**Vineyard scouting robot: product brief**

**Who and why**
- Wine estates and research institutes want leaf and grape readings along whole rows. Hand sampling covers too few vines.
- We build about 10 a year to order. Each customer brings their own instruments.

**What it does**
- Drives along the rows carrying two instruments: a leaf sensor (1.5 kg) looking at the canopy and a grape camera set (3.5 kg) looking at the bunches, both to the same side.
- Each instrument has an 84 x 54 mm base with four M4 threads on 60 x 40 mm.
- Leaf view: at least 1,050 mm above ground at its highest, 300 mm of height adjustment.
- Grape view: 800 mm or less at its lowest, 350 mm of adjustment.
- Heights change with the vineyard, not while driving.

**Size and mass**
- Length up to 1,800 mm; width over the wheels up to 850 mm, and up to 1,200 mm with instruments set for driving.
- Turning circle up to 6 m, over everything that sticks out.
- Ground clearance at least 110 mm, standing.
- Up to 130 kg.

**Duty**
- At least 4 km/h; short climbs of 40%.
- 24 V system, 230 W mean draw, ten hours' work a day with no mains in the rows.
- Rain, dust and stony soil, 0 to 45 °C. Readings must not suffer from jolts.
- On a trailer: 2,000 N of strap pull downward at each end. Towed when dead: 550 N.

**Safety**
- A person always walks with it and can stop it from either side.

**Cost and making**
- At most €16,000 for parts and work, without instruments.
- Our trade is light machine building, with two fitters. Tooling money is €3,000 for the whole product, so no moulds for mass production.

# The design

**What the slope asks of the wheels**

I calculate with 100 kg. A 40% slope pulls back with 100 × 9.81 × 0.371 = 364 N, and grass at 6% rolling resistance adds 55 N. On 450 mm tyres that is 419 × 0.225 = 94 N m in all.

Two driven rear wheels would need 47 N m each, and would have to grip with a friction coefficient near 0.7 on grass. Four driven wheels need 24 N m on average. I choose four brushless gear motors rated at 26 N m and 59 rpm, which is 5 km/h, with a 60 N m peak. Uphill the rear pair carries about two thirds of the weight, so those wheels work at about 31 N m: above their rating, well below their peak.

**Two ends and a gap**

A single closed body would push the instruments to its front or its side. I split the body instead. Each axle gets its own hood, with a box under it, and a 388 mm gap between the hoods takes the stands of both instruments. Near the middle of the 900 mm wheelbase they rise about half as far as an axle does on a stone.

A spine of four 20 x 2 mm stainless tubes joins the ends, two at 170 mm above ground and two at 660 mm. It is sawn, laser cut and welded in a jig, which suits ten a year and resists wet soil.

The trailer strap sets the end detail. It hooks on a 16 mm bar welded between the lower rails, 38 mm beyond the outer bulkhead. The bar sees 2,000 × 80 / 4 / 402 = 100 MPa. Each rail sees 1,000 × 38 / 725 = 52 MPa.

**Turning without tearing the turf**

Skid steering would save the linkage. But on the spot, dragging the tyres sideways takes 0.7 × 981 × 0.45 = 309 N m, while their grip can turn the robot with at most 0.7 × 981 × 0.302 = 207 N m. The wheels would spin and strip the grass. So the front wheels steer.

A self-locking 1,000 N actuator slides a yoke 25 mm each way on a profile rail, and two track rods turn the knuckles 30° inside and 23° outside. Turning a tyre on the spot takes about 245 N × 0.7 × 0.07 m = 12 N m. At full lock the levers are 32 and 63 mm, so the actuator must give 12/0.032 + 12/0.063 = 565 N.

**Four equal corners**

A rocking axle would keep the wheels down but pass every jolt to the cameras. Each wheel therefore has two equal wishbones, which keep it upright, and a coil-over damper. The spring of 34 N/mm acts at half the arm's length, so the wheel feels about 8 N/mm. Travel is 26 mm up and 17 mm down, ended by rubbers. The right springs have 3 mm more preload because the instruments hang on that side.

One milled 6061 wishbone serves all eight places, and the rear knuckles are the front ones held straight by toe links. That saves programs and fixtures, and so serves the price.

The gear motor lies between the wishbones. Two 6204 bearings in the knuckle carry the wheel, so the gearbox transmits torque only. The hub sits on a 1:10 taper with a key in reserve.

**Setting heights by hand**

Motorised lifts would add two drives, brakes and cards for a setting that changes only with the vineyard. The price decides against them. Each instrument rides on an anodised aluminium rail, and a star knob clamps its carriage through a lined shoe. Disc springs behind the shoe are meant to hold the weight half a turn back from tight. Opened further, the clamp lets the instrument drop on a hand, so each carriage must get a constant-force spring before release. Its force follows from weighing the stand with half its instrument, so that at most 3.5 × 9.81 / 2 = 17 N pull the carriage down when loaded or up when bare. Still to be worked out are a place for its drum at the top of the rails, and a way for its band clear of the clamp and the upper stop.

The grape camera's handle stands about 370 mm out from the tracks. With sliders 210 mm apart, the carriage jams only above a friction of 210 / (2 × 370) = 0.28. At 100 mm apart, 0.14 would be enough to jam it. Hence the long plate on that carriage.

Above each carriage, cheeks and a slit collar let the post lean, tilt and turn. The instruments stand on rubber mounts in folded, gasketed housings.

**Ten hours of energy**

Two 25.2 V, 40 Ah batteries hold 2,016 Wh, or 8.8 hours at 230 W. A third battery on board would add 5.8 kg and need a box of its own. Instead each hood carries a flexible 50 W solar panel, and the pair must average 28 W over the day.

For dull days a third battery comes with each robot, with a charger of its own, and waits charged at the trailer. When both on board are empty it replaces one and works alone, with the other switched off. The computer therefore always limits the four wheel motors to 32 A together. With all else the robot then draws 37 A, within the 40 A fuse of one battery. This gives 4 × 26 = 104 N m at 5 km/h. At 113 kg a 40% climb needs 94 × 1.13 = 106 N m, and so runs at about 4.9 km/h.

The panel bends one way only, so under it the hood's crown curves only along its length, at a radius of 400 mm or more. The hood is ASA, vacuum formed from 5 mm sheet to about 3.3 mm. Both ends use the same form, so the tooling budget need pay for only one forming tool.

Down a 40% slope at 5 km/h the motors would return 364 N × 1.39 m/s = 506 W, close to the 520 W that the brake resistor takes. The computer therefore holds the robot to 4 km/h down slopes over 30%, which it reads from the receiver's inertial sensor. When the batteries are full, a chopper sends the returned power to this finned resistor, in the open air on the lower rails.

**Stopping and wiring**

Two stop buttons face the instrument side and a third faces the other. They sit in series in one circuit, which alone feeds the brakes, the motor cards' gate drivers and the main contactor. A stop therefore works even with the contactor welded.

The folded aluminium boxes are wired on the bench. Three trunk cables (power, drive, control) run along the upper rails, and each motor's cable hangs in a free loop to follow steering and springing. Every cable outside the boxes is plugged.

**Order of assembly and service**

The spine is welded, and the wishbone pin holes are reamed in line through it. Then come the steering, the finished corners, the wired boxes, the rails and the instruments. Wheels, lids and hoods follow, and the batteries go in last. They slide out to the left through a hatch in each box, without lifting a hood.

**Check against the brief**

- Length: met, 1,583 mm.
- Width: met, 758 mm over the tyres and about 1,042 mm to the grape camera's lens hood in the driving setting.
- Turning circle: met, about 5.1 m, swept by that lens hood.
- Ground clearance: met, 128 mm under the tow eyes. With one end's springs fully compressed it falls to about 93 mm.
- Mass: to be weighed. The design figure is 100 kg; a tally of the pieces comes nearer 113 kg, still under 130 kg. Every load reckoned with 100 kg then grows by 13%: uphill a rear wheel works at about 35 N m, still below its peak. Downhill at 5 km/h a 40% slope would then give 572 W, of which firm ground takes little, while the resistor takes 520 W. The limit of 4 km/h brings this to 572 × 4 / 5 = 458 W, and a 30% slope at 5 km/h gives 442 W.
- Leaf view: met, 1,193 mm at the top with 365 mm of travel.
- Grape view: met, 695 mm at the bottom with 400 mm of travel.
- Instruments: their threads are met by holes in the soles; the clamps that carry their masses are to be tested. Setting their heights safely is missed, because an opened clamp can drop one on a hand.
- Speed: met, 5 km/h, and 4 km/h down steep slopes.
- 40% slope: met for short climbs only, with about 35 N m on a rear wheel against a peak of 60 N m, because the rear motors exceed their continuous rating. How long they bear that heat must be asked of their maker.
- Ten hours: met by three batteries, as long as cold and age leave them 10 / 13.2 = 76% of their capacity. On a dull day the two on board stop after 8.8 hours, and the third battery gives 1,008 / 230 = 4.4 hours more, 13.2 in all. Whether two and the panels suffice in sun isn't shown: the panels' mean output must be measured between the vines.
- Strap pull: met by the bars and rails, with 100 MPa at most, where 304 yields at about 205 MPa; the dampers, which then stand on their bump rubbers, are to be tested.
- Towing at 550 N: to be tested. The eye takes a rope's shackle, not a strap hook.
- Rain, dust, heat and jolts: to be tested.
- Stop from either side: met, by two buttons on the instrument side and one on the other.
- A person always with it: missed, because the robot can also drive with nobody near. There is no bumper or obstacle sensor, so the attendant is essential. Before release the robot must get a radio hold-to-run switch: it drives only while the attendant holds the switch, and letting go opens the stop circuit. Still to be worked out are the place and supply of its receiver, its contact in that circuit, and how far the robot rolls after a release or a lost signal.
- Cost: not costed. Hand-set slides, repeated corner parts and one hood tool serve it. Parts and work must still be priced against the €16,000, and the forming tool, jig and fixtures against the €3,000.

Three changes due before release are not yet in the model: it still lacks the carriages' constant-force springs, the radio hold-to-run switch and the plate that shows the instruments' settings. Nor does it yet list the third battery and its charger, or show the computer's limits on current and downhill speed, which are to be tested.

Three weak spots remain. The resistor takes only 200 W without end, so a long steep descent on full batteries trips its thermal switch and stops the robot on its brakes. This stays open: it needs a resistor that bears 458 W without end, or the buyer's answer on whether 4 × 200 / 458 = 1.7 km/h will do there. The grape camera must be raised above the hoods, with the leaf instrument lowered, before it is turned. And its tail passes the leaf instrument with only about 2 mm between them in plan, so before driving, the leaf instrument's shelf must be set clear above or below that tail, never beside it. A plate beside the rails must show both settings before release.

design.py (build123d, millimetres) builds the pieces and their assembly, and ends with product, the parts list, where each made piece names the folder of its shop programs. Its other words: bodies: what moves as one, the first standing still; joins: how the copies of a body hold; joints: a tree, each at 0 in the pose drawn; stops: copies that meet at the end of a range; loops: pins that close a linkage; rolls: how it runs on the floor; springs: their two ends; order: each copy with the way it comes from, and how far; show: about six seconds of the product at work; along: threaded on before the wire is fixed; bends: pressed aside as the other moves; yearly: how many are made in a year; spec: the ratings, loads, sizes and flows of such a product; drives: what moves each axis; tools: tool points with their payload; harnesses: wires and cables with their ends, holds and runs, cut to length. Part 1 of 4:

FILE: design.py
"""Vineyard scouting robot: four sprung and driven wheels, front steering, two solar hoods, two hand-set instrument posts."""

from collections import defaultdict
from contextlib import contextmanager
from math import asin, cos, degrees, hypot, radians, sin, tan

from build123d import *


X, Y, Z = Vector(1, 0, 0), Vector(0, 1, 0), Vector(0, 0, 1)
BASED = (Align.CENTER, Align.CENTER, Align.MIN)
HUNG = (Align.CENTER, Align.CENTER, Align.MAX)
PITCH = {3: 0.5, 4: 0.7, 5: 0.8, 6: 1.0, 8: 1.25, 10: 1.5, 12: 1.75}
TAP_DRILL = {3: 2.5, 4: 3.3, 5: 4.2, 6: 5.0, 8: 6.8, 10: 8.5, 12: 10.2}
CLEAR = {3: 3.4, 4: 4.5, 5: 5.5, 6: 6.6, 8: 9.0, 10: 11.0}
CLINCH = {6: (8.7, 11, 4)}  # clinch nut: shank, body, height
STANDOFF_D = {3: 4.2, 4: 7.1}
LEAD = 0.5  # lead-in chamfer

# Spine, of square stainless tube
TUBE, TUBE_WALL, TUBE_R = 20, 2, 3
SPINE_Y, LOWER_Z, UPPER_Z = 50, 170, 660
UPPER_HALF = 504
AXLE_X, AXLE_Z = 450, 225
POST_X = 42  # to each side of an axle
POST_L = UPPER_Z - LOWER_Z - TUBE
WEB_T, BULKHEAD_T, LUG_T = 3, 5, 6  # the gauges of stainless plate
BULKHEAD_X = POST_X + TUBE / 2
VENT_D, BOSS_D = 3, 10
POST_CLIP_Z = 178  # a motor cable's clip, above the post's foot
TOW_EYE_AT, TOW_EYE_D = 29, 10  # for a tow rope's 8 shackle, and too small for a strap's hook
LASHING_X, LASHING_D, LASHING_L = AXLE_X + 95, 16, 2 * SPINE_Y - TUBE

# Wheel: 18 x 6-9 tyre, four M10 on a 100 circle
WHEEL_Y, TYRE_R, SEAT_R, FLANGE_R, RIM_HALF = 302, 225, 114.3, 130, 64
TREAD_BLOCKS, TREAD_GAP = 60, 7
DISC_Y, DISC_T, BOLT_CIRCLE, SPIGOT_D = 317, 5, 100, 60
HUB_Y, HUB_D, HUB_L = 303, 122, 29
TAPER_D, TAPER = 26, 1 / 10  # the centre screw's 12 kN make this seat pass 100 N m without its key
CAP_D, CAP_T, CAP_SKIRT = 78, 5, 9.5

# Wheel drive
KNUCKLE_Y, KNUCKLE_L, KNUCKLE_W, KNUCKLE_H = 243, 57, 76, 100
BEARING_ID, BEARING_OD, BEARING_W, BEARING_GAP = 20, 47, 14, 12  # 6204-2RS C3
BEARING_SEAT = BEARING_OD - 0.02  # N7
SEAL_ID, SEAL_OD, SEAL_W = 28, 40, 7
SEAL_Y = KNUCKLE_Y + KNUCKLE_L - SEAL_W
BEARING_YS = (SEAL_Y - BEARING_W, SEAL_Y - 2 * BEARING_W - BEARING_GAP)
SHAFT_Y, SHAFT_L, DRIVE_D, CENTRE_HOLE = 215, 115.5, 18, 3
SHAFT_THREAD = (KNUCKLE_Y - SHAFT_Y, BEARING_YS[1] - SHAFT_Y + 1)  # M20 x 1 for a KM4 nut
KEY_W, KEY_L, KEY_DEPTH, KEY_AT = 6, 20, 3.5, (14, 102)  # DIN 6885 A
KEY_SEATS = (DRIVE_D, TAPER_D - TAPER * (SHAFT_Y + KEY_AT[1] - HUB_Y))
GEARBOX, MOTOR, BRAKE = (70, 68), (76, 52), (60, 35)  # diameter and length: two planetary stages, brushless motor, brake with encoder
MOTOR_L, MOTOR_FLANGE, MOTOR_HOLES, RELEASE_LEVER = GEARBOX[1] + MOTOR[1] + BRAKE[1], 8, 60, 66
MOTOR_SOCKET, MOTOR_SOCKET_ANGLE, MOTOR_SOCKET_L = (38, 56), 70, 15

PIVOT_Y, ARM_L, ARM_Z, ARM_T, ARM_HALF, ARM_WAIST, ARM_TIP = 80, 190, 78, 18, 50.7, 25, 17
KINGPIN_Y = PIVOT_Y + ARM_L
SWING = (-5, 8)  # degrees of droop and of bump; the springs still press at full droop
PIN_D, PIN_PLAY, PIN_LEAD, FLAG_L, BUSH_D, BUSH_L = 10, 0.04, 3, 50, 12, 12
PIN_L = WEB_T + 2 * (BULKHEAD_X + BULKHEAD_T) + PIN_LEAD + 1
UNIBALL_ID, UNIBALL_OD, UNIBALL_W, UNIBALL_BALL, UNIBALL_BALL_W = 12, 22, 7, 18, 10  # GE12
RING_GROOVE, RING_BORE, RING_T = (22.6, 1.1), 19.1, 1  # snap ring SB 22
UNIBALL_SEAT, KINGPIN_COLLAR, KINGPIN_PILOT, KINGPIN_WASHER_T = UNIBALL_OD - 0.035, 16, 4, 3
MOTOR_TAP, KINGPIN_TAP, ARM_TAP, ROD_TAP, SHAFT_TAP = (6, 14), (8, 17), (6, 13), (8, 16), (8, 18)  # thread, depth
KINGPIN_SEAT = ARM_Z - UNIBALL_BALL_W / 2 - KNUCKLE_H / 2
KINGPIN_L = KINGPIN_SEAT + UNIBALL_BALL_W - 0.2  # it ends short, so that the screw clamps the ball
DAMPER_ON_ARM, DAMPER_TOP_Y, DAMPER_TOP_Z, EYE_W, EYE_D, EYE_HOLE = 95, 85, 615, 24, 24, 8.2
EYE_BUSH = (14, 16, 23.6)  # bore, outside, length
DAMPER_L = hypot(PIVOT_Y + DAMPER_ON_ARM - DAMPER_TOP_Y, DAMPER_TOP_Z - AXLE_Z - ARM_Z)
DAMPER_STROKE = [DAMPER_L - hypot(PIVOT_Y + DAMPER_ON_ARM * cos(radians(a)) - DAMPER_TOP_Y, DAMPER_TOP_Z - AXLE_Z - ARM_Z - DAMPER_ON_ARM * sin(radians(a))) for a in SWING]
DAMPER_PLATE_X = POST_X - TUBE / 2 - WEB_T
SPRING_AT, SPRING_L, SPRING_D, SPRING_WIRE, SPRING_COILS = 45, 160, 46, 7, 14
SPRING_FREE, SPRING_RATE, PRELOAD = 169, 34, 3  # the right side carries the instruments, and has this much more preload
BUMP_RUBBER, REBOUND_RUBBER = (20, 3.5), (6, 1.5)  # length, and squeeze at the end of the travel

LOCK, STEER_TRAVEL = (-24, 31), 25  # degrees of the outer and the inner wheel; stroke each way
STEER_ARM, STEER_INSET = 60, 20  # the inset gives Ackermann angles
ARM_SCREWS = [(x, y) for x in (-17, 17) for y in (-17, 17)]
ROD_BALL_W, ROD_END_NECK, WASHER_T, ROD_FLATS = 12, 30, 1.6, 13
YOKE_Z = AXLE_Z + KNUCKLE_H / 2
TRACK_Z = YOKE_Z + LUG_T + WASHER_T + ROD_BALL_W / 2
TRACK_X, YOKE_Y, TOE_Y = 370, 45, PIVOT_Y - STEER_INSET
TRACK_ROD_L, TOE_LINK_L = (hypot(AXLE_X - STEER_ARM - TRACK_X, KINGPIN_Y - STEER_INSET - y) - 2 * ROD_END_NECK for y in (YOKE_Y, TOE_Y))
GUIDE_X, GUIDE_H, GUIDE_PITCH, GUIDE_HOLES, GUIDE_SEAT = 340, 28, 60, 26, 9.7  # size 15 profile rail
GUIDE_BLOCK_L, GUIDE_BLOCK_YS = 56.6, (-32, 32)  # two carriages share the moment of the actuator, which lies beside the rail; they meet their stops 2 degrees past full lock
DECK_Z, STUB_X = YOKE_Z - GUIDE_H, 370
STUB_L = DECK_Z - LUG_T - LOWER_Z - TUBE / 2
ACTUATOR_X, ACTUATOR_Z, ACTUATOR_EYES, ACTUATOR_EYE_W = 262, 260, (95, -130), 19

# Boxes
BOX_X, BOX_Z, BOX_W, BOX_L, BOX_H, BOX_T, BOX_LIP = 300, 477, 190, 494, 146, 2, 20
FOAM_T, SEAL_GAP = 3, 2  # lids, covers and hatches seat on standoffs, with their foam squeezed by a third
LID_T, COVER_T, SEAL_SCREW_X = 2, 3, 83
LID_L = BOX_L + 2 * (SEAL_GAP + COVER_T)
LID_SCREWS = [(s * SEAL_SCREW_X, k * 115) for s in (-1, 1) for k in range(-2, 3)]
COVER_SCREWS = [(s * SEAL_SCREW_X, z) for s in (-1, 1) for z in (-58, 58)]
HATCH_H, HATCH_SCREWS = 132, [(s * 85, z) for s in (-1, 1) for z in (-43, 43)]  # in the far end
FACE_SEAL_T, FACE_SEAL_GAP = 1, 0.8  # under each fitting in a wall: free, and fitted
BEAD = 6  # sealant in a folded corner
COVER_WINDOW = (144, 122)
BUTTON_AT, BUTTON_HOLE = (-40, -44), 22.3  # IEC 60947-5-1, 22 mm
HANGER_Y, HANGER_Z = 122, 603
HANGER_FACES = {-1: BOX_W / 2 + WASHER_T, 1: BOX_W / 2}  # the box goes in with this much play, which washers or shims then take up
BATTERY, BATTERY_Z, BATTERY_STEP = (152, 246, 108), 12, (26, 62)  # 84 cells lie in two banks of five layers; it passes 6 under the hood's band
BATTERY_LEDGE_Y = (BATTERY[1] - BATTERY_STEP[0]) / 2
PACK_FUSES = {"Main fuse": (-45, (29.2, 8.9, 21.6), (24, 0.8, 8)), "Charge fuse": (50, (10.9, 3.8, 8.8), (10.9, 0.8, 7.5))}  # ISO 8820-3 maxi and mini: place, body, blades
BATTERY_Y, HATCH_Z = (BOX_L - BATTERY[1]) / 2, BATTERY_Z + BATTERY[2] / 2
CHANNEL_L, CHANNEL_H, CHANNEL_LEDGE, CHANNEL_GAP = 206, BATTERY[2] + 1 + 2 * BOX_T, 21, 14
CHANNEL_Y, CHANNEL_Z, CHANNEL_SCREWS = BOX_L / 2 - BATTERY[1] - BOX_T, BATTERY_Z - BOX_T + CHANNEL_H / 2, [(z, y) for z in (-35, 35) for y in (28, 184)]
PAD_T, PAD_L = 1.5, 190  # foam in a channel's upper corner, squeezed by a third
HATCH_OPENING = (BATTERY[0] + 3, BATTERY[2] + 3)
LEAD_CLIPS = [(y, CHANNEL_Z + 10) for y in (62, 150)]  # of the battery's lead, behind the inner channel's window
CARD, CARD_HOLES, CARD_Z, CARD_YS = (110, 84), (100, 74), 66, (-94, -190)
POWER_BOARD, POWER_HOLES, FLOOR_UNIT_Y = (130, 110), (120, 100), -108
PHASE_PLUG, FEED_PLUG, DUMP_PLUG = (-27.7, -29.5), (-43.4, -23), (7, -19)  # pin 1 of each Mega-Fit header
COMPUTER, COMPUTER_HOLES = (100, 120, 38), (80, 100)
CHARGER, CHARGER_HOLES, CHARGER_AT = (70, 56, 22), 50, (-195, 62)
RESISTOR, RESISTOR_HOLES, RESISTOR_FOOT, RESISTOR_LEAD = (100, 166, 55), (80, 146), 6, (0, -72, 30)
RESISTOR_Y, RESISTOR_BAR_W, RESISTOR_CORE, RESISTOR_FINS, FIN_T, FIN_PITCH = 45, 16, 20, 11, 3, 12
RESISTOR_PLACE = Pos(-BOX_X, RESISTOR_Y, LOWER_Z + TUBE / 2 + LUG_T)  # in the open air between the rear wheels, on the side away from the mast's cable
BOARD_T, STANDOFF_L = 1.6, 8
GLAND = {12: (15, 5.2)}  # across flats, bore
PANEL_SOCKET, SOCKET_MOUTH, SOCKET_TAILS = {12: 16, 17: 20, 23: 25}, 16, {16: 14, 20: 14, 25: 24}  # the neck's thread by the size of the plug; the length behind it by that thread
PORT_Y = -24
# What passes through the boxes' walls: piece, thread, wall, y and height (x and y in the floor), but for the rear isolator
PORTS = {"power": ("Battery socket M23", 25, "outer", -20, 44), "control": ("Panel socket M23", 25, "outer", -20, 86), "drive": ("Panel socket M17", 20, "outer", -158, 114), "solar": ("Gland M12", 12, "outer", -195, 116),
         "near": ("Panel socket M17", 20, "floor", 20, PORT_Y), "far": ("Panel socket M17", 20, "floor", 64, PORT_Y), "head": ("Panel socket M12", 16, "floor", -22, PORT_Y), "breather": ("Breather", 12, "floor", 62, -215)}
BOX_PORTS = {1: {**PORTS, "steering": ("Panel socket M12", 16, "floor", -66, PORT_Y), "receiver": ("Panel socket M12", 16, "inner", PORT_Y, 72), "stop": ("Panel socket M12", 16, "inner", PORT_Y, 118),
                 "isolator": ("Front isolator", 32, "floor", -10, -195)},
             -1: {**PORTS, "resistor": ("Panel socket M23", 25, "floor", -62, PORT_Y), "charge": ("Charge socket", 16, "inner", PORT_Y, 72), "isolator": ("Isolator", 32, "floor", 15, -205)}}

# Hoods: a flat crown, three arcs and a turned-under lip
HOOD_X, HOOD_Z, HOOD_FLAT, HOOD_LIP, HOOD_T = 194, 706, 176, 30, 3.3  # the wall is what forming leaves of a 5 sheet
HOOD_ARCS = [(400, 70), (800, 15), (110, 33)]  # radius, degrees
HOOD_HALF, HOOD_EDGE_R, BAND_FLARE, BAND_DEPTHS = 214, 8, 33, (98, 70)
HOOD_PULL = 38.5  # at this angle the hood stands on its nose and its bands' corners, as on its forming tool
NOSE_SCREW_Y, BATTEN, BATTEN_SCREW_Y, INSERT_D, INSERT_L = 85, (25, 200, 25), 80, 8, 12.7
PANEL_START, PANEL_HALF, PANEL_BOND, PANEL_T, CELL_T = 10, 207, 0.1, 1.6, 0.5
CELL_ROWS, CELL_COLUMNS, CELL_PITCH, CELL_GAP, CELL_CORNER = 4, 15, (45, 101), 3, 9
PANEL_L = CELL_COLUMNS * CELL_PITCH[0] + 12
PANEL_LEAD = 160  # along the crown

# Uprights
RAIL_X, RAIL_Z, RAIL_L, RAIL_BASE, RAIL_BASE_W = 72, 160, 708, 6, 58
RAIL_SHAFT_X, RAIL_SHAFT_H, RAIL_SHAFT_D = 33, 11, 10
RAIL_HOLE_X, RAIL_HOLE_ZS = 19, [172 + 108 * k for k in range(7)]
PLATE_W, PLATE_T, PLATE_SINK = 238, 8, 13.8
RAIL_PLATES = {"foot": (158, 290, LOWER_Z), "middle": (584, 722, UPPER_Z), "top": (808, 872, None)}  # from, to, height of the spine's rail
SPARE_HOLES = {"foot": (-15, 15), "middle": (), "top": (-15,)}  # between the rails
RAIL_Y = -(SPINE_Y + TUBE / 2 + PLATE_T)
SLIDER_H, SLIDER_L, SLIDER_SCREW_X = 21, 28, 46
SLIDER_ZS = {"mast": (0, 100), "sensor": (0, 210)}  # the lower pair lies in line with the clamp screw; the head's handle stands under twice this spacing from the tracks
CARRIAGE_W, CARRIAGE_H, CARRIAGE_FOOT, CARRIAGE_NECK = 110, 134, 18, 66
FORK_W, FORK_T, FORK_R, FORK_SPAN, FORK_LEG, FORK_PIVOT = 80, 4, 5, (-15, 46), 66, 30
PEG_Z, LINING_ZS = 32, (0, 64)  # the screw that carries the clamp shoe, and its pads
SHOE_W, SHOE_T, SHOE_SPAN, SHOE_SOCKET, LINING = 24, 12, (-9, CARRIAGE_H - CARRIAGE_FOOT), (8.4, 9), (24, 18, 2)
DRAG_SPRING = (4.2, 8, 2.4)  # bore, outside, and length when pressed flat
BUFFER_D, BUFFER_H = 16, 7
FORK_SCREWS = [(x, z) for x in (-21, 21) for z in (0, PEG_Z)]
CHEEK_L, CHEEK_W, CHEEK_T = 290, 26, 12
CHEEK_LOCK = 34  # from the lower bolt to a second one, which clamps in an arc slot of the fork
CLIP_AT, CLIP_TAP, CLIP_EYES = 52, (4, 9), {"Cable clip": (10, 0, 3.8), "Large cable clip": (13, 0, 5.9), "Battery lead clip": (15, 0, 7.3)}
COLLAR_D, COLLAR_BELOW, COLLAR_ABOVE = 86, 21, 11
COLLAR_SKEW, PINCH_Z, PINCH_SEAT, PINCH_TAP, KNOB_SPACER, RELIEF = 20, -11, 26, (8, 16), 12, (4, 35)  # the slit, its screw, and the slot that lets the collar close
TILT = 30  # of a post each way from its cheeks, where the collar meets a screw
TILT_STOP = CHEEK_L - (COLLAR_BELOW + 5 / 2) / cos(radians(TILT))
MAST_D, MAST_WALL, MAST_BELOW, MAST_ABOVE = 35, 5, 185, 265
BLOCK_BORE, BLOCK_SLIT, COLLAR_TAP, POST_RING_H = 34, 2, (10, 16), 10
MAST_SEAT = BLOCK_BORE - 0.1  # turned on the tube wherever a collar, ring or block goes over it
AIM, AIM_STOP_R, AIM_STOP_Z, STOP_HEAD = 90, 22.5, -COLLAR_BELOW - 4.5, 8.5
AIM_PEGS = [Y.rotate(Axis.Z, s * (AIM + degrees(asin(STOP_HEAD / AIM_STOP_R)))) for s in (1, -1)]
KNOB_D, KNOB_STUD = 44, 50
MAST_Z, MAST_RANGE, MAST_SWING, MAST_SLOT = 550, (-365, 0), 10, (5, 30)
SENSOR_Z, SENSOR_RANGE, SENSOR_SWING, SENSOR_SLOT, SENSOR_ABOVE = 185, (0, 400), 28, (20, 45), 217
SENSOR_LEAN = SENSOR_SWING + MAST_SWING

# Instruments, each about the middle of its front edge on the shelf
SHELF_W, SHELF_T, MOUNT_D, MOUNT_H, MOUNT_X, SOLE_T = 192, 5, 15, 15, 89, 2
CASE_W, CASE_H, CASE_T = 164, 123, 1.5
CASE_Z = MOUNT_H + SOLE_T + SEAL_GAP
CAMERA_L, CAMERA_MOUNTS, CAMERA_SEAL_SCREWS, CAMERA_POST = 195, (12, 183), (97.5,), (5, 105)
CAMERA_EYE, CAMERA_EYE_D, CAMERA_PORT, CAMERA_PORT_SIZE, PORT_BEZEL = (-17, 68), 82, (43, 54), (24, 20), (38, 34, 8)
ANTENNA_AT, MODEM, MODEM_AT, MODEM_SCREWS = (-18, 150), (50, 70, 20), (38, 112), [(-14, -15), (14, -15)]
BLOCK, BLOCK_OFFSET, BLOCK_SCREWS, PINCH_X = (100, 50, 22), -16, [(-56, 0), (-32, 0)], 25
HEAD_L, HEAD_SHELF_L, HEAD_MOUNTS, HEAD_SEAL_SCREWS, HEAD_POST, HEAD_YAW = 380, 272, (12, 258), (94, 176), (-42, 165), 3
TAIL_W, TAIL_T, TAIL_SCREWS = 12, 6, [(s * x, y) for s in (-1, 1) for x, y in ((74, 325), (45, 372))]
POST_FLANGE, CABLE_HOLE, PAN, PAN_R, PAN_ANGLES = 96, 24, 25, 38, range(45, 360, 90)
LENS_AT, LENS_D, LENS_BORE, LENS_L, LENS_BLOCK, LENS_SCREWS = (-12, 54), 96, 78, 58, (90, 90, 35), 72
FACE_T, LENS_SPIGOT, LENS_SEAT, LENS_TAP = 8, 70, 11, (4, 10)
FACE_FOOT, LENS_RING_AT = 12, 46
RANGER_SCREWS, RANGER_AHEAD, RANGER_TAP = (-18, 18), 8, (4, 8.5)
MODULE, MODULE_AT, MODULE_SCREWS = (116, 52, 46), (94, 51), [(x, z) for x in (46, 68) for z in (37, 65)]
HANDLE_AT, HANDLE_SPAN, DISPLAY_AT, DISPLAY = (-12, 110), 110, (2, 300), (100, 130)
GRILLE_AT, GRILLE, SWITCH_AT = (225, 44), (84, 52), (245, 96)
SENSOR_HOLES = (60, 40)  # under both bought instruments

# Sockets of bought units, in their own frames: plug, middle of the mouth, way out
PLUGS = {"XT90": (21.2, 10.2, 8), "XT30": (10.4, 5.4, 6), "RJ45": (11.9, 8.2, 6), "USB-A": (12.5, 5.1, 6), "pluggable 3.81 6": (24.5, 11.5, 6), "pluggable 5.08 2": (11, 15.5, 8), "pluggable 3.81 2": (9, 11.5, 6),
         "Micro-Fit 2x2": (7.5, 7.5, 6), "JST XH 3": (11, 6, 6), "JST XH 4": (13.5, 6, 6), "JST PH 4": (11, 5, 5), "JST PH 5": (13, 5, 5), "SMA": (8.4, 8.4, 4)}
SOCKETS = {
    "Battery": {"power": ("XT90", (0, BATTERY_LEDGE_Y, BATTERY_STEP[1]), Z), "solar": ("XT30", (26, BATTERY_LEDGE_Y, BATTERY_STEP[1]), Z)},
    "Computer": {"bus": ("pluggable 3.81 6", (-20, -45, COMPUTER[2]), Z), "camera": ("RJ45", (-38, 20, COMPUTER[2]), Z), "receiver": ("USB-A", (12, -45, COMPUTER[2]), Z)},
    "Solar charger": {"panel": ("pluggable 3.81 2", (-12, 0, CHARGER[2]), Z), "battery": ("pluggable 5.08 2", (12, 0, CHARGER[2]), Z)},
    "Leaf sensor": {"bus": ("Micro-Fit 2x2", (22, 27, 60), Y), "through": ("JST XH 4", (-10, 27, 40), Y)},
    "Radio modem": {"antenna": ("SMA", (-12, 22, MODEM[2]), Z)},
    "Berry camera": {"link": ("RJ45", (-30, 27, 60), Y), "display": ("JST PH 4", (-6, 27, 70), Y), "service": ("JST PH 5", (-24, 27, 84), Y), "ranger": ("JST XH 4", (16, 27, 60), Y), "flash": ("JST XH 3", (26, 27, 24), Y)},
}


def at(point, z=Z, x=None):
    """The place at a point whose own Z, and X if given, lie along these ways."""
    z = Vector(z).normalized()
    x = Vector(x) if x is not None else X if abs(z.X) < 0.9 else Y
    return Plane(Vector(point), x - z * x.dot(z), z).location


def corners(w, h, about=(0, 0)):
    return [(about[0] + i * w / 2, about[1] + j * h / 2) for i in (-1, 1) for j in (-1, 1)]


def both_sides(half):
    """A closed outline from its right half."""
    return [*half, *((-x, y) for x, y in reversed(half) if x)]


def polar(r, angle):
    return r * cos(radians(angle)), r * sin(radians(angle))


def arc_slot(r, angles, w):
    with BuildSketch() as sketch:
        with BuildLine() as path:
            CenterArc((0, 0), r, angles[0], angles[1] - angles[0])
        SlotArc(path.edges()[0], w)
    return sketch.sketch


def outline(points, radius=0):
    with BuildSketch() as sketch:
        turning = sum(a[0] * b[1] - a[1] * b[0] for a, b in zip(points, [*points[1:], points[0]]))
        Polygon(*(points if turning > 0 else points[::-1]), align=None)
        if radius:
            fillet(sketch.vertices(), radius)
    return sketch.sketch


def strip(points, t, radius=None):
    """The section of a sheet bent at right angles along this middle line; the inner radius is one thickness unless given."""
    radius = radius or t
    path = [Vector(p) for p in points]
    side = [Z.cross(b - a).normalized() * (t / 2) for a, b in zip(path, path[1:])]
    side = [side[0], *(a + b for a, b in zip(side, side[1:])), side[-1]]
    with BuildSketch() as sketch:
        add(outline([tuple(p + s)[:2] for p, s in zip(path, side)] + [tuple(p - s)[:2] for p, s in zip(path, side)][::-1]))
        for a, b, c in zip(path, path[1:], path[2:]):
            inward = ((a - b).normalized() + (c - b).normalized()) * (t / 2)
            fillet(sketch.vertices().sort_by_distance(b + inward)[0], radius)
            fillet(sketch.vertices().sort_by_distance(b - inward)[0], radius + t)
    return sketch.sketch


def rod(point, way, d, length, mode=Mode.ADD):
    with Locations(at(point, way)):
        Cylinder(d / 2, length, align=BASED, mode=mode)


def block(xs, ys, zs, radius=0, mode=Mode.ADD):
    """A block between these limits, its upright edges rounded."""
    extrude(Plane.XY.offset(zs[0]) * outline([(xs[0], ys[0]), (xs[1], ys[0]), (xs[1], ys[1]), (xs[0], ys[1])], radius), zs[1] - zs[0], mode=mode)


def drill(point, way, d, depth):
    rod(point, way, d, depth, Mode.SUBTRACT)


def tap(point, way, size, depth):
    """A blind thread, drilled three pitches deeper."""
    drill(point, way, size, depth)
    drill(point, way, TAP_DRILL[size], depth + 3 * PITCH[size])


def sink(point, way, d, depth=LEAD):
    """A 90 degree chamfer at the mouth of a hole of diameter d."""
    with Locations(at(point, way)):
        Cone(d / 2 + depth, d / 2, depth, align=BASED, mode=Mode.SUBTRACT)


def turned(profile):
    """A piece of revolution about Z from its (radius, z) outline."""
    with BuildPart() as part:
        revolve(Plane.XZ * outline(profile), Axis.Z)
    return part.part


def sleeve(bore, outside, length, edge=0.3):
    r, big = bore / 2, outside / 2
    return [(r + edge, 0), (big - edge, 0), (big, edge), (big, length - edge), (big - edge, length), (r + edge, length), (r, length - edge), (r, edge)]


# ---------------------------------------------------------------- hoods


def hood_station(run):
    """The plane across the front hood, so far along its crown: X across the robot, Y out of the skin, Z onward."""
    point, slope = Vector(HOOD_X + min(run, HOOD_FLAT), 0, HOOD_Z), 0
    normal = lambda a: Vector(sin(a), 0, cos(a))
    run = max(run - HOOD_FLAT, 0)
    for radius, angle in HOOD_ARCS:
        turn = min(run / radius, radians(angle))
        point += (normal(slope + turn) - normal(slope)) * radius
        slope, run = slope + turn, run - turn * radius
    onward = Vector(cos(slope), 0, -sin(slope))
    return Plane(point + onward * run, Y, onward)


HOOD_RUN = HOOD_FLAT + sum(r * radians(a) for r, a in HOOD_ARCS) + HOOD_LIP
NOSE = hood_station(HOOD_RUN - HOOD_LIP / 2)
NOSE_SLOPE = sum(a for _, a in HOOD_ARCS) - 90
NOSE_BACK = NOSE.origin - NOSE.y_dir * (HOOD_T + LUG_T)
LOWER_HALF = NOSE_BACK.X + (LOWER_Z - NOSE_BACK.Z) * tan(radians(NOSE_SLOPE))
HOOD_HOLES = [(HOOD_RUN - HOOD_LIP / 2, -NOSE_SCREW_Y, 8), (HOOD_RUN - HOOD_LIP / 2, NOSE_SCREW_Y, 8), (PANEL_LEAD, 0, 16)]  # run, y, diameter
HOOD_PLACE = Pos(HOOD_X, 0, HOOD_Z) * Rot(0, HOOD_PULL, 0)
CROWN_AXIS = Axis((HOOD_X + HOOD_FLAT, 0, HOOD_Z - HOOD_ARCS[0][0]), Y)


def band_y(depth):
    return HOOD_HALF + depth * tan(radians(BAND_FLARE))


def hood_section(inset, depth):
    """The solid section under the skin, or under a surface that lies inset below it."""
    shift = inset / cos(radians(BAND_FLARE))
    with BuildSketch() as sketch:
        add(outline(both_sides([(band_y(depth) - shift, -depth), (band_y(inset) - shift, -inset)])))
        fillet(sketch.vertices().group_by(Axis.Y)[-1], HOOD_EDGE_R - inset)
    return sketch.sketch


def hood_sweep(section, before, beyond):
    """A section carried along the crown and past both of its ends, as the hood lies on its tool."""
    station = lambda run: Plane(HOOD_PLACE.inverse() * hood_station(run).location)
    with BuildPart() as part:
        extrude(station(-before) * section, HOOD_FLAT + before)
        run = HOOD_FLAT
        for radius, angle in HOOD_ARCS:
            plane = station(run)
            revolve(plane * section, Axis(plane.origin - plane.y_dir * radius, Y), angle)
            run += radius * radians(angle)
        extrude(station(run) * section, HOOD_LIP + beyond)
    return part.part


def on_tool(run, y, depth):
    """A point of the hood as it lies on its tool."""
    return Plane(HOOD_PLACE).to_local_coords(hood_station(run).from_local_coords((y, -depth)))


def hood_trim():
    """The outline that the router trims to; it narrows the sloping bands toward the nose."""
    a, b = (on_tool(run, band_y(depth), depth) for run, depth in zip((0, HOOD_RUN), BAND_DEPTHS))
    plan = [a - (b - a) / 5, b + (b - a) / 5]
    return [(p.X, p.Y) for p in plan] + [(p.X, -p.Y) for p in reversed(plan)]


def make_hood():
    depth = BAND_DEPTHS[0] + 8
    with BuildPart() as part:
        add(hood_sweep(hood_section(0, depth) - hood_section(HOOD_T, depth + 1), 20, 40))
        extrude(outline(hood_trim()), 400, both=True, mode=Mode.INTERSECT)
        split(bisect_by=Plane(on_tool(0, 0, 0), z_dir=on_tool(1, 0, 0)))
        split(bisect_by=Plane.XY.offset(on_tool(HOOD_RUN, 0, 0).Z))
        for run, y, d in HOOD_HOLES:
            drill(on_tool(run, y, 0), on_tool(run, y, 1) - on_tool(run, y, 0), d, HOOD_T)
    return part.part


def make_hood_batten():
    with BuildPart() as part:
        Box(*BATTEN)
        for y in (-BATTEN_SCREW_Y, BATTEN_SCREW_Y):
            drill((-BATTEN[0] / 2, y, 0), X, INSERT_D, BATTEN[0])  # for an M6 heat-set insert
    return part.part


def crown_layer(start, end, y0, y1, low, high):
    """A layer that follows the crown from one run to another."""
    section = outline([(y0, low), (y1, low), (y1, high), (y0, high)])
    with BuildPart() as part:
        if start < HOOD_FLAT:
            extrude(hood_station(start) * section, min(end, HOOD_FLAT) - start)
        if end > HOOD_FLAT:
            bend = max(start, HOOD_FLAT)
            revolve(hood_station(bend) * section, CROWN_AXIS, degrees((end - bend) / HOOD_ARCS[0][0]))
    return part.part


def make_panel_laminate():
    with BuildPart() as part:
        add(crown_layer(PANEL_START, PANEL_START + PANEL_L, -PANEL_HALF, PANEL_HALF, PANEL_BOND, PANEL_T))
        rod((HOOD_X + PANEL_LEAD, 0, HOOD_Z + 1), -Z, 14, 9)  # rear lead outlet
    return part.part


def make_panel_cells():
    """The cut cells of one panel, strung together by their ribbons."""
    first, half = PANEL_START + 6, CELL_ROWS * CELL_PITCH[1] / 2
    last, top, ribbon = first + CELL_COLUMNS * CELL_PITCH[0], PANEL_T + CELL_T, 2
    lanes = [k * CELL_PITCH[1] - half for k in range(CELL_ROWS + 1)]
    with BuildPart() as part:
        add(crown_layer(first, last, -half, half, PANEL_T, top))
        for y in lanes[1:-1]:
            add(crown_layer(first + ribbon, last + 1, y - CELL_GAP / 2, y + CELL_GAP / 2, 0, top + 1), mode=Mode.SUBTRACT)
        stations = [hood_station(first + k * CELL_PITCH[0]).location for k in range(1, CELL_COLUMNS)]
        with Locations([s * Pos(y, PANEL_T) for s in stations for y in lanes]):
            Box(CELL_PITCH[1] - ribbon, 4, CELL_GAP, mode=Mode.SUBTRACT)
        with Locations([s * Pos(y, PANEL_T) * Rot(0, 45, 0) for s in stations[::3] for y in lanes[1::2]]):
            Box(2 * CELL_CORNER, 4, 2 * CELL_CORNER, mode=Mode.SUBTRACT)
    return part.part


# ---------------------------------------------------------------- spine


def tube_section():
    with BuildSketch() as sketch:
        RectangleRounded(TUBE, TUBE, TUBE_R)
        RectangleRounded(TUBE - 2 * TUBE_WALL, TUBE - 2 * TUBE_WALL, TUBE_R - TUBE_WALL, mode=Mode.SUBTRACT)
    return sketch.sketch


def spine_rail(half, mitre):
    with BuildPart() as part:
        extrude(Plane.YZ * tube_section(), half + TUBE, both=True)
        for end in (-1, 1):
            split(bisect_by=Plane((end * half, 0, 0), z_dir=(-end * cos(radians(mitre)), 0, sin(radians(mitre)))))
            drill((end * RAIL_X, -TUBE / 2, 0), Y, BOSS_D + 0.1, TUBE)
        drill((0, 0, -TUBE / 2), Z, VENT_D, TUBE_WALL)  # weld vent and drain
    return part.part


def make_lower_rail():
    return spine_rail(LOWER_HALF, NOSE_SLOPE)


def make_upper_rail():
    return spine_rail(UPPER_HALF, 0)


def make_tube_plug():
    with BuildPart() as part:
        half, bore = TUBE / 2, TUBE / 2 - TUBE_WALL
        block((-half, half), (-half, half), (0, 2), TUBE_R)
        block((-bore, bore), (-bore, bore), (-11, 0), 2)
    return part.part


def make_rail_boss():
    """Welded through a rail, so that no screw crushes the tube."""
    with BuildPart() as part:
        Cylinder(BOSS_D / 2, TUBE - 1)
        Hole(6 / 2)
    return part.part


def upright_tube(length):
    with BuildPart() as part:
        extrude(tube_section(), length)
        drill((0, TUBE / 2, 12), -Y, VENT_D, TUBE_WALL)  # weld vent and drain
    return part.part


def make_frame_post():
    with BuildPart() as part:
        add(upright_tube(POST_L))
        drill((0, TUBE / 2, POST_CLIP_Z), -Y, 4, TUBE_WALL)
    return part.part


def make_deck_stub():
    return upright_tube(STUB_L)


def make_bulkhead():
    """Threads over the lower rails and carries the wishbone pins of both sides; about the axle's height."""
    ear, waist = PIVOT_Y + 12, SPINE_Y + TUBE / 2 + 6
    with BuildPart() as part:
        with BuildSketch():
            add(outline(both_sides([(ear, -ARM_Z - 12), (ear, -ARM_Z + 14), (waist, -36), (waist - 8, -24), (waist - 8, 44), (ear, ARM_Z - 10), (ear, ARM_Z + 12)]), 8))
            RectangleRounded(64, 136, 12, mode=Mode.SUBTRACT)
            with Locations([(y, LOWER_Z - AXLE_Z) for y in (-SPINE_Y, SPINE_Y)]):
                RectangleRounded(TUBE + 0.4, TUBE + 0.4, 1.5, mode=Mode.SUBTRACT)
            for y, d in ((PIVOT_Y, PIN_D), (PIVOT_Y - FLAG_L, 6)):
                with Locations(corners(2 * y, 2 * ARM_Z)):
                    Circle(d / 2, mode=Mode.SUBTRACT)
        extrude(amount=BULKHEAD_T / 2, both=True)
    return part.part


def make_damper_plate():
    with BuildPart() as part:
        with BuildSketch():
            SlotCenterToCenter(2 * DAMPER_TOP_Y, 28)
            with GridLocations(2 * DAMPER_TOP_Y, 0, 2, 1):
                Circle(8.4 / 2, mode=Mode.SUBTRACT)
        extrude(amount=WEB_T / 2, both=True)
    return part.part


def make_box_hanger():
    """Straddles the upper rails; carries a box below and the hood's batten above. About the rails' height."""
    low, high, seat = HANGER_Z - UPPER_Z, HOOD_Z - HOOD_T - BATTEN[2] / 2 - UPPER_Z, SPINE_Y + TUBE / 2 + 0.2
    with BuildPart() as part:
        with BuildSketch():
            add(outline(both_sides([(seat, TUBE / 2), (seat, -14), (HANGER_Y - 11, low + 8), (HANGER_Y - 11, low - 11), (HANGER_Y + 11, low - 11), (HANGER_Y + 11, low + 20), (BATTEN_SCREW_Y + 10, high + 9)]), TUBE_R))
            with Locations([(s * y, z) for s in (-1, 1) for y, z in ((HANGER_Y, low), (BATTEN_SCREW_Y, high))]):
                Circle(7 / 2, mode=Mode.SUBTRACT)
        extrude(amount=LUG_T / 2, both=True)
    return part.part


def make_nose_plate():
    """Carries the hood's lip."""
    w, h, eye = NOSE_SCREW_Y + 12, HOOD_LIP / 2 - 1, TOW_EYE_D / 2 + 9
    with BuildPart() as part:
        with BuildSketch():
            add(outline(both_sides([(eye - 4, -TOW_EYE_AT - eye), (SPINE_Y, -h), (w, -h), (w, h)]), 4))
            with GridLocations(2 * NOSE_SCREW_Y, 0, 2, 1):
                Circle(6 / 2, mode=Mode.SUBTRACT)
            with Locations((0, -TOW_EYE_AT)):
                Circle(TOW_EYE_D / 2, mode=Mode.SUBTRACT)
        extrude(amount=LUG_T)
    return part.part


def make_lashing_bar():
    """Takes a strap's hook between the lower rails, close to the posts that carry the springs."""
    with BuildPart() as part:
        Cylinder(LASHING_D / 2, LASHING_L)
    return part.part


def make_resistor_bar():
    """About the resistor's middle; it lies across both lower rails."""
    with BuildPart() as part:
        block((-RESISTOR_BAR_W / 2, RESISTOR_BAR_W / 2), (-RESISTOR_Y - SPINE_Y - 5, RESISTOR[1] / 2), (0, LUG_T), 3)
        for s in (-1, 1):
            drill((0, s * RESISTOR_HOLES[1] / 2, 0), Z, 6, LUG_T)
    return part.part


def make_steering_deck():
    """Its arm is hollowed where the left tyre comes nearest, which leaves 12 of room at the hard stop."""
    eye = ACTUATOR_EYES[0]
    with BuildPart() as part:
        with BuildSketch():
            add(outline([(GUIDE_X - 12, -102), (GUIDE_X + 17, -102), (STUB_X + 15, -66), (STUB_X + 15, 66), (GUIDE_X + 17, 102), (GUIDE_X - 16, eye + 25), (ACTUATOR_X + 30, eye + 14), (ACTUATOR_X - 14, eye + 14), (ACTUATOR_X - 14, eye - 13),
                         (GUIDE_X - 19, eye - 13), (GUIDE_X - 19, 50), (GUIDE_X - 12, 30)], 5))
            with Locations((GUIDE_X, 0)), GridLocations(0, GUIDE_PITCH, 1, 4):
                Circle(4 / 2, mode=Mode.SUBTRACT)
            with Locations((ACTUATOR_X, eye)):
                Circle(8.4 / 2, mode=Mode.SUBTRACT)
        extrude(amount=LUG_T)
    return part.part


def make_toe_bracket():
    root = AXLE_X - BULKHEAD_X - BULKHEAD_T - TRACK_X
    with BuildPart() as part:
        with BuildSketch():
            add(outline(both_sides([(TOE_Y - 26, 6), (TOE_Y - 12, -13), (TOE_Y + 13, -13), (TOE_Y + 13, root)]), 4))
            with GridLocations(2 * TOE_Y, 0, 2, 1):
                Circle(8.4 / 2, mode=Mode.SUBTRACT)
        extrude(amount=LUG_T)
    return part.part


# ---------------------------------------------------------------- suspension and wheel drive


def make_wishbone():
    """The pin lies along X, the ball joint is pressed in from below, between a shoulder and a snap ring."""
    waist = ARM_WAIST
    with BuildPart() as part:
        with BuildSketch() as plan:
            add(outline(both_sides([(12, 66), (35, 12), (35, -10), (ARM_HALF, -10), (ARM_HALF, 14), (waist, DAMPER_ON_ARM - 14), (waist, DAMPER_ON_ARM + 16), (ARM_TIP, ARM_L - 30), (ARM_TIP, ARM_L)])))
            fillet(plan.vertices().filter_by_position(Axis.Y, 0, ARM_L - 1), 7)
            fillet(plan.vertices().group_by(Axis.Y)[0], 1)
            with Locations((0, ARM_L)):
                Circle(ARM_TIP)
            with Locations((0, DAMPER_ON_ARM - 1)):
                RectangleRounded(EYE_W + 0.1, 38, 5.5, mode=Mode.SUBTRACT)
            with Locations((0, 145)):
                SlotOverall(46, 16, rotation=90, mode=Mode.SUBTRACT)
        extrude(amount=ARM_T / 2, both=True)
        drill((0, ARM_L, -ARM_T / 2), Z, UNIBALL_SEAT, (ARM_T + UNIBALL_W) / 2)
        drill((0, ARM_L, -ARM_T / 2), Z, UNIBALL_OD - 2, ARM_T)
        drill((0, ARM_L, -UNIBALL_W / 2), -Z, *RING_GROOVE)
        sink((0, ARM_L, -ARM_T / 2), Z, UNIBALL_SEAT)
        drill((-ARM_HALF, 0, 0), X, BUSH_D, 2 * ARM_HALF)
        drill((-waist, DAMPER_ON_ARM, 0), X, EYE_HOLE, 2 * waist)
    return part.part


PIN_R = (PIN_D - PIN_PLAY) / 2
PIN_PROFILE = [(0, 0), (PIN_R, 0), (PIN_R, PIN_L - PIN_LEAD), (PIN_R - 1.5, PIN_L), (0, PIN_L)]


def make_wishbone_pin():
    """Its cone draws the wishbone into line as it goes through both bulkheads."""
    return turned(PIN_PROFILE)


def make_pin_flag():
    """Welded on the pin's end and screwed to the bulkhead, so that the pin neither turns nor walks."""
    with BuildPart() as part:
        with BuildSketch():
            SlotCenterPoint((FLAG_L / 2, 0), (0, 0), 18)
            Circle(PIN_D / 2 + 0.05, mode=Mode.SUBTRACT)
            with Locations((FLAG_L, 0)):
                Circle(CLEAR[6] / 2, mode=Mode.SUBTRACT)
        extrude(amount=WEB_T)
    return part.part


def make_wishbone_bush():
    return turned([(PIN_D / 2 + 0.02, -1), (9, -1), (9, 0), (BUSH_D / 2, 0), (BUSH_D / 2, BUSH_L - 1.3), (BUSH_D / 2 - 0.3, BUSH_L - 1), (PIN_D / 2 + 0.02, BUSH_L - 1)])


def make_ball_joint_race():
    with BuildPart() as part:
        Cylinder(UNIBALL_OD / 2, UNIBALL_W)
        Sphere(UNIBALL_BALL / 2 + 0.04, mode=Mode.SUBTRACT)
    return part.part


def make_snap_ring():
    with BuildPart() as part:
        revolve(Plane.XZ * outline([(RING_BORE / 2, -RING_T), (RING_GROOVE[0] / 2, -RING_T), (RING_GROOVE[0] / 2, 0), (RING_BORE / 2, 0)]), Axis.Z, 325)
    return part.part


def pierced_ball(d, width, bore):
    with BuildPart() as part:
        Sphere(d / 2)
        Box(d, d, width, mode=Mode.INTERSECT)
        Cylinder(bore / 2, width, mode=Mode.SUBTRACT)
    return part.part


def make_ball_joint_ball():
    return pierced_ball(UNIBALL_BALL, UNIBALL_BALL_W, UNIBALL_ID)


JOURNAL_R = UNIBALL_ID / 2 - 0.025
KINGPIN_PROFILE = [(4.2, -KINGPIN_PILOT + 0.5), (JOURNAL_R - 0.4, -KINGPIN_PILOT + 0.5), (JOURNAL_R, -KINGPIN_PILOT + 0.9), (JOURNAL_R, 0), (KINGPIN_COLLAR / 2, 0), (KINGPIN_COLLAR / 2, KINGPIN_SEAT),
                   (JOURNAL_R, KINGPIN_SEAT), (JOURNAL_R, KINGPIN_L - 0.4), (JOURNAL_R - 0.4, KINGPIN_L), (4.2, KINGPIN_L)]


def make_kingpin():
    return turned(KINGPIN_PROFILE)


def make_kingpin_washer():
    return turned(sleeve(8.4, KINGPIN_COLLAR, KINGPIN_WASHER_T))


def make_knuckle():
    """Z runs outward along the axle from the gearmotor's face, the kingpins lie along Y."""
    w, h, kingpin = KNUCKLE_W / 2, KNUCKLE_H / 2, KINGPIN_Y - KNUCKLE_Y
    with BuildPart() as part:
        extrude(outline(both_sides([(w - 12, -h), (w, 12 - h), (w, -23), (w - 8, -14), (w - 8, 14), (w, 23), (w, h - 12), (w - 12, h)]), 10), KNUCKLE_L)
        drill((0, 0, 0), Z, BEARING_SEAT, KNUCKLE_L - SEAL_W)
        drill((0, 0, 0), Z, SEAL_OD, KNUCKLE_L)
        sink((0, 0, 0), Z, BEARING_SEAT)
        sink((0, 0, KNUCKLE_L), -Z, SEAL_OD)
        for x, y in corners(MOTOR_HOLES, MOTOR_HOLES):
            tap((x, y, 0), Z, *MOTOR_TAP)
        for up in (-1, 1):
            drill((0, up * h, kingpin), -Y * up, UNIBALL_ID, KINGPIN_PILOT)
            tap((0, up * h, kingpin), -Y * up, *KINGPIN_TAP)
            sink((0, up * h, kingpin), -Y * up, UNIBALL_ID)
        for x, y in ARM_SCREWS:
            tap((x, h, kingpin + y), -Y, *ARM_TAP)
    return part.part


def taper_r(z):
    """Of the hub's seat, so far from the hub's inner face."""
    return (TAPER_D - TAPER * z) / 2


def shaft_profile():
    drive, seat, land, hub = DRIVE_D / 2 - 0.02, BEARING_ID / 2 + 0.005, SEAL_ID / 2, HUB_Y - SHAFT_Y
    (start, end), tip = SHAFT_THREAD, taper_r(SHAFT_L - LEAD - hub)
    return [(0, 0), (drive - 1, 0), (drive, 1), (drive, start), (10, start + 1), (10, end), (seat, end + 0.5), (seat, SEAL_Y - SHAFT_Y), (land - LEAD, SEAL_Y - SHAFT_Y), (land, SEAL_Y - SHAFT_Y + 1),
            (land, hub - 2.5), (taper_r(-2), hub - 2), (tip, SHAFT_L - LEAD), (tip - LEAD, SHAFT_L), (0, SHAFT_L)]


def make_wheel_shaft():
    with BuildPart() as part:
        revolve(Plane.XZ * outline(shaft_profile()), Axis.Z)
        tap((0, 0, SHAFT_L), -Z, *SHAFT_TAP)
        Cone(CENTRE_HOLE * tan(radians(30)), 0, CENTRE_HOLE, align=BASED, mode=Mode.SUBTRACT)
        for z, d in zip(KEY_AT, KEY_SEATS):
            with BuildSketch(Plane((d / 2 - KEY_DEPTH, 0, z), Z, X)):
                SlotOverall(KEY_L, KEY_W)
            extrude(amount=KEY_W, mode=Mode.SUBTRACT)
    return part.part


def make_key():
    with BuildPart() as part:
        with BuildSketch():
            SlotOverall(KEY_L - 0.1, KEY_W - 0.02)
        extrude(amount=KEY_W)
    return part.part


HUB_PROFILE = [(taper_r(0) + LEAD, 0), (HUB_D / 2 - 1, 0), (HUB_D / 2, 1), (HUB_D / 2, DISC_Y - HUB_Y - 1), (HUB_D / 2 - 1, DISC_Y - HUB_Y), (SPIGOT_D / 2 - 0.05, DISC_Y - HUB_Y), (SPIGOT_D / 2 - 0.05, HUB_L - 1),
               (SPIGOT_D / 2 - 1.05, HUB_L), (taper_r(HUB_L), HUB_L), (taper_r(LEAD), LEAD)]
HUB_KEYWAY = KEY_SEATS[1] / 2 + 2.8


def make_wheel_hub():
    with BuildPart() as part:
        revolve(Plane.XZ * outline(HUB_PROFILE), Axis.Z)
        block((0, HUB_KEYWAY), (-KEY_W / 2, KEY_W / 2), (0, HUB_L), mode=Mode.SUBTRACT)
        with PolarLocations(BOLT_CIRCLE / 2, 4):
            Hole(10 / 2)
    return part.part


CAP_PROFILE = [(CLEAR[8] / 2, 0), (SPIGOT_D / 2 + 0.2, 0), (SPIGOT_D / 2 + 0.2, -CAP_SKIRT), (CAP_D / 2, -CAP_SKIRT), (CAP_D / 2, CAP_T - 2), (CAP_D / 2 - 2, CAP_T), (CLEAR[8] / 2, CAP_T)]
INNER_SPACER, OUTER_SPACER = sleeve(BEARING_ID + 0.2, 27, BEARING_GAP), sleeve(41, BEARING_OD - 0.2, BEARING_GAP)
DAMPER_SPACER, EYE_SLEEVE = sleeve(8.4, 18, DAMPER_PLATE_X - EYE_W / 2 - 0.05), sleeve(EYE_HOLE, EYE_BUSH[0] - 0.06, EYE_W)


def make_hub_cap():
    return turned(CAP_PROFILE)


def make_inner_spacer():
    return turned(INNER_SPACER)


def make_outer_spacer():
    return turned(OUTER_SPACER)


def make_damper_spacer():
    return turned(DAMPER_SPACER)


def make_eye_sleeve():
    """Its bolt clamps it tight; the damper's bush turns on it."""
    return turned(EYE_SLEEVE)


def make_eye_bush():
    return turned(sleeve(*EYE_BUSH, 0.2))


def make_bearing_inner_ring():
    return turned(sleeve(BEARING_ID, 28.6, BEARING_W))


def make_bearing_outer_ring():
    return turned(sleeve(29.1, BEARING_OD, BEARING_W))


def make_lip_seal():
    r, big = SEAL_ID / 2, SEAL_OD / 2
    return turned([(r, 2), (r + 1.5, 2), (r + 2, 5), (big - 1.5, 5), (big - 1.5, 0.3), (big, 0.3), (big, SEAL_W), (r + 0.5, SEAL_W), (r, 3)])


def make_shaft_nut():
    with BuildPart() as part:
        revolve(Plane.XZ * outline([(10, 0), (13, 0), (16, 1.5), (16, 6), (10, 6)]), Axis.Z)
        with PolarLocations(16, 4):
            Box(4, 4, 6, align=BASED, mode=Mode.SUBTRACT)
    return part.part


MOTOR_SOCKET_WAY = Vector(sin(radians(MOTOR_SOCKET_ANGLE)), 0, cos(radians(MOTOR_SOCKET_ANGLE)))
MOTOR_SOCKET_ROOT = Vector(MOTOR_SOCKET[0], 0, MOTOR_SOCKET[1])

def make_gearmotor():
    """Flange, planetary gearbox, motor, and the cover of brake and encoder with its release lever; Z runs inboard."""
    with BuildPart() as part:
        extrude(outline(both_sides([(KNUCKLE_W / 2, -KNUCKLE_W / 2), (KNUCKLE_W / 2, KNUCKLE_W / 2)]), 8), MOTOR_FLANGE)
        (gear, motor, brake), spigot = (d / 2 for d, _ in (GEARBOX, MOTOR, BRAKE)), KNUCKLE_Y - BEARING_YS[1] + 0.3
        joint, cover = GEARBOX[1], MOTOR_L - BRAKE[1]
        revolve(Plane.XZ * outline([(0, 0), (20.5, 0), (20.5, spigot), (23, spigot), (BEARING_OD / 2 - 0.03, spigot + LEAD), (BEARING_OD / 2 - 0.03, 0), (gear, 0), (gear, joint - 3), (motor, joint),
                                    (motor, cover), (brake, cover + 1), (brake, MOTOR_L - 3), (brake - 3, MOTOR_L), (0, MOTOR_L)]), Axis.Z)
        block((0, RELEASE_LEVER), (-5, 5), (cover + 12, cover + 16), 2)
        block((28, 46), (-12, 12), (44, 72), 3)
        rod(MOTOR_SOCKET_ROOT, MOTOR_SOCKET_WAY, 17, MOTOR_SOCKET_L)  # M17 socket
        drill((0, 0, 0), Z, 30.1, 31.1)
        for x, y in corners(MOTOR_HOLES, MOTOR_HOLES):
            drill((x, y, 0), Z, CLEAR[6], MOTOR_FLANGE)
    return part.part


def make_gearmotor_output():
    with BuildPart() as part:
        Cylinder(15, 31, align=BASED)
        drill((0, 0, 0), Z, DRIVE_D, 29)
        sink((0, 0, 0), Z, DRIVE_D)
        block((0, DRIVE_D / 2 + 2.8), (-KEY_W / 2, KEY_W / 2), (0, 29), mode=Mode.SUBTRACT)
    return part.part


PISTON_AT, PISTON_L, RUBBER_AT = 190, 10, SPRING_AT + 5
REBOUND_AT = PISTON_AT + DAMPER_STROKE[0] - REBOUND_RUBBER[0] + REBOUND_RUBBER[1]


def damper_eye(z):
    width = EYE_W - 1
    rod((-width / 2, 0, z), X, EYE_D, width)
    drill((-width / 2, 0, z), X, EYE_BUSH[1], width)


def make_damper_rod():
    """Z runs from the lower eye to the upper."""
    with BuildPart() as part:
        seat = SPRING_D / 2 - SPRING_WIRE - 0.5
        revolve(Plane.XZ * outline([(0, 6), (7, 6), (7, SPRING_AT - 12), (SPRING_D / 2 + 1, SPRING_AT - 3), (SPRING_D / 2 + 1, SPRING_AT), (seat, SPRING_AT), (seat, RUBBER_AT), (5, RUBBER_AT),
                                    (5, PISTON_AT), (12, PISTON_AT), (12, PISTON_AT + PISTON_L), (0, PISTON_AT + PISTON_L)]), Axis.Z)
        damper_eye(0)
    return part.part


def make_damper_body():
    """The rubbers end the travel; the piston stays 5 short of the tube's end."""
    top, high, mouth = SPRING_AT + SPRING_L, PISTON_AT + PISTON_L + DAMPER_STROKE[1] + 5, RUBBER_AT + BUMP_RUBBER[0] - BUMP_RUBBER[1] + DAMPER_STROKE[1]
    with BuildPart() as part:
        revolve(Plane.XZ * outline([(5.05, mouth), (15, mouth), (15, top), (SPRING_D / 2 + 2, top), (SPRING_D / 2 + 2, top + 10), (17, top + 10), (17, DAMPER_L - 26), (8, DAMPER_L - 18), (8, DAMPER_L - 6), (0, DAMPER_L - 6),
                                    (0, high), (12.05, high), (12.05, REBOUND_AT), (5.05, REBOUND_AT)]), Axis.Z)
        damper_eye(DAMPER_L)
    return part.part


def make_bump_rubber():
    length = BUMP_RUBBER[0]
    return turned([(5, 0), (13, 0), (13, length - 12), (10, length), (5, length)])


def make_rebound_rubber():
    return turned(sleeve(10.4, 23, REBOUND_RUBBER[0]))


def make_preload_ring():
    return turned(sleeve(30.2, SPRING_D + 2, PRELOAD))


def coil(length):
    """As fitted under the robot's weight, ends ground."""
    pitch, r = (length - SPRING_WIRE + 1) / SPRING_COILS, (SPRING_D - SPRING_WIRE) / 2
    with BuildPart() as part:
        with BuildLine() as wind:
            Helix(pitch, SPRING_COILS * pitch, r, center=(0, 0, SPRING_WIRE / 2 - 0.5))
        with BuildSketch(Plane(wind.line @ 0, z_dir=wind.line % 0)):
            Circle(SPRING_WIRE / 2)
        sweep(path=wind.line, is_frenet=True)
        Box(2 * SPRING_D, 2 * SPRING_D, length, align=BASED, mode=Mode.INTERSECT)
    return part.part


def make_coil_spring():
    return coil(SPRING_L)


def make_right_coil_spring():
    return coil(SPRING_L - PRELOAD)


def make_tyre():
    """About its middle plane; five rows of blocks, every other row half a step on."""
    bead, root = RIM_HALF, TYRE_R - 8
    rows = [(-82, -48), (-44, -17), (-13, 13), (17, 44), (48, 82)]
    with BuildSketch() as casing:
        with BuildLine():
            Polyline((132, bead - 8), (SEAT_R, bead - 12), (SEAT_R, bead), (FLANGE_R + 1, bead), (FLANGE_R + 3, bead + 6))
            ThreePointArc((FLANGE_R + 3, bead + 6), (160, 77), (184, 75))
            Polyline((184, 75), (185, 76), (187, 75.6), (188, 74), (205, 64), (root - 5.5, 46), (root, 15), (root, 0))
            TangentArc((root - 5, 0), (203, 54), tangent=(0, 1))
            ThreePointArc((203, 54), (168, 72), (132, bead - 8))
            mirror(about=Plane.XZ)
        make_face()
    with BuildSketch() as tread:
        with BuildLine():
            ThreePointArc((212, -70), (TYRE_R, 0), (212, 70))
            Polyline((212, 70), (194, 75), (193, 68), (206, 54))
            ThreePointArc((206, 54), (root - 2.5, 0), (206, -54))
            Polyline((206, -54), (193, -68), (194, -75), (212, -70))
        make_face()
    step = 360 / TREAD_BLOCKS
    arc = step - degrees(TREAD_GAP / TYRE_R)
    lugs = [revolve(Plane.XZ * (tread.sketch & outline([(150, a), (240, a), (240, b), (150, b)])), Axis.Z, arc) for a, b in rows]
    with BuildPart() as part:
        revolve(Plane.XZ * casing.sketch, Axis.Z)
        add([lug.rotate(Axis.Z, (k + row % 2 / 2) * step - arc / 2) for row, lug in enumerate(lugs) for k in range(TREAD_BLOCKS)], clean=False)
    return part.part


def make_rim():
    """About the tyre's middle plane, Z outward."""
    h, well, disc, wall = RIM_HALF, 103, DISC_Y - WHEEL_Y, 3
    with BuildPart() as part:
        with BuildSketch(Plane.XZ) as section:
            add(outline([(FLANGE_R, -h - 7), (FLANGE_R, -h), (SEAT_R, -h), (SEAT_R, -42), (well, -32), (well, 28), (SEAT_R, 44), (SEAT_R, h), (FLANGE_R, h), (FLANGE_R, h + 7), (FLANGE_R - wall, h + 7), (FLANGE_R - 6, h + wall),
                         (SEAT_R - wall, h + wall), (SEAT_R - wall, 45), (well - 9, disc + DISC_T), (SPIGOT_D / 2, disc + DISC_T), (SPIGOT_D / 2, disc), (well - wall, disc), (well - wall, -33.5), (SEAT_R - wall, -43.5),
                         (SEAT_R - wall, -h - wall), (FLANGE_R - 6, -h - wall), (FLANGE_R - wall, -h - 7)]))
            fillet([v for v in section.vertices() if abs(v.X - SEAT_R + wall) < 0.01 or abs(v.X - well + 9) < 0.01], 6)
        revolve(axis=Axis.Z)
        with PolarLocations(BOLT_CIRCLE / 2, 4):
            Hole(CLEAR[10] / 2)
        drill(VALVE.position, -Plane(VALVE).z_dir, 8, 5)
    return part.part


VALVE = Rot(0, 0, 45) * at((SEAT_R - 3.2, 0, 52), -X)


def make_valve():
    with BuildPart() as part:
        revolve(Plane.XZ * outline([(0, -2.5), (4, -2.5), (4, 0), (6, 0), (4, 12), (4, 20), (5, 20), (5, 30), (0, 30)]), Axis.Z)
    return part.part


# ---------------------------------------------------------------- steering


def make_steering_arm():
    """About the kingpin, whose collar locates it."""
    with BuildPart() as part:
        with BuildSketch():
            add(outline([(26, -26), (26, 26), (-25, 26), (-STEER_ARM - 11, 9 - STEER_INSET), (-STEER_ARM - 11, -11 - STEER_INSET), (-STEER_ARM + 10, -11 - STEER_INSET), (-36, -26)], 6))
            Circle(KINGPIN_COLLAR / 2 + 0.2, mode=Mode.SUBTRACT)
            with Locations(ARM_SCREWS):
                Circle(CLEAR[6] / 2, mode=Mode.SUBTRACT)
            with Locations((-STEER_ARM, -STEER_INSET)):
                Circle(8.4 / 2, mode=Mode.SUBTRACT)
        extrude(amount=LUG_T / 2, both=True)
    return part.part


YOKE_SCREWS = [p for y in GUIDE_BLOCK_YS for p in corners(GUIDE_HOLES, GUIDE_HOLES, (GUIDE_X, y))]
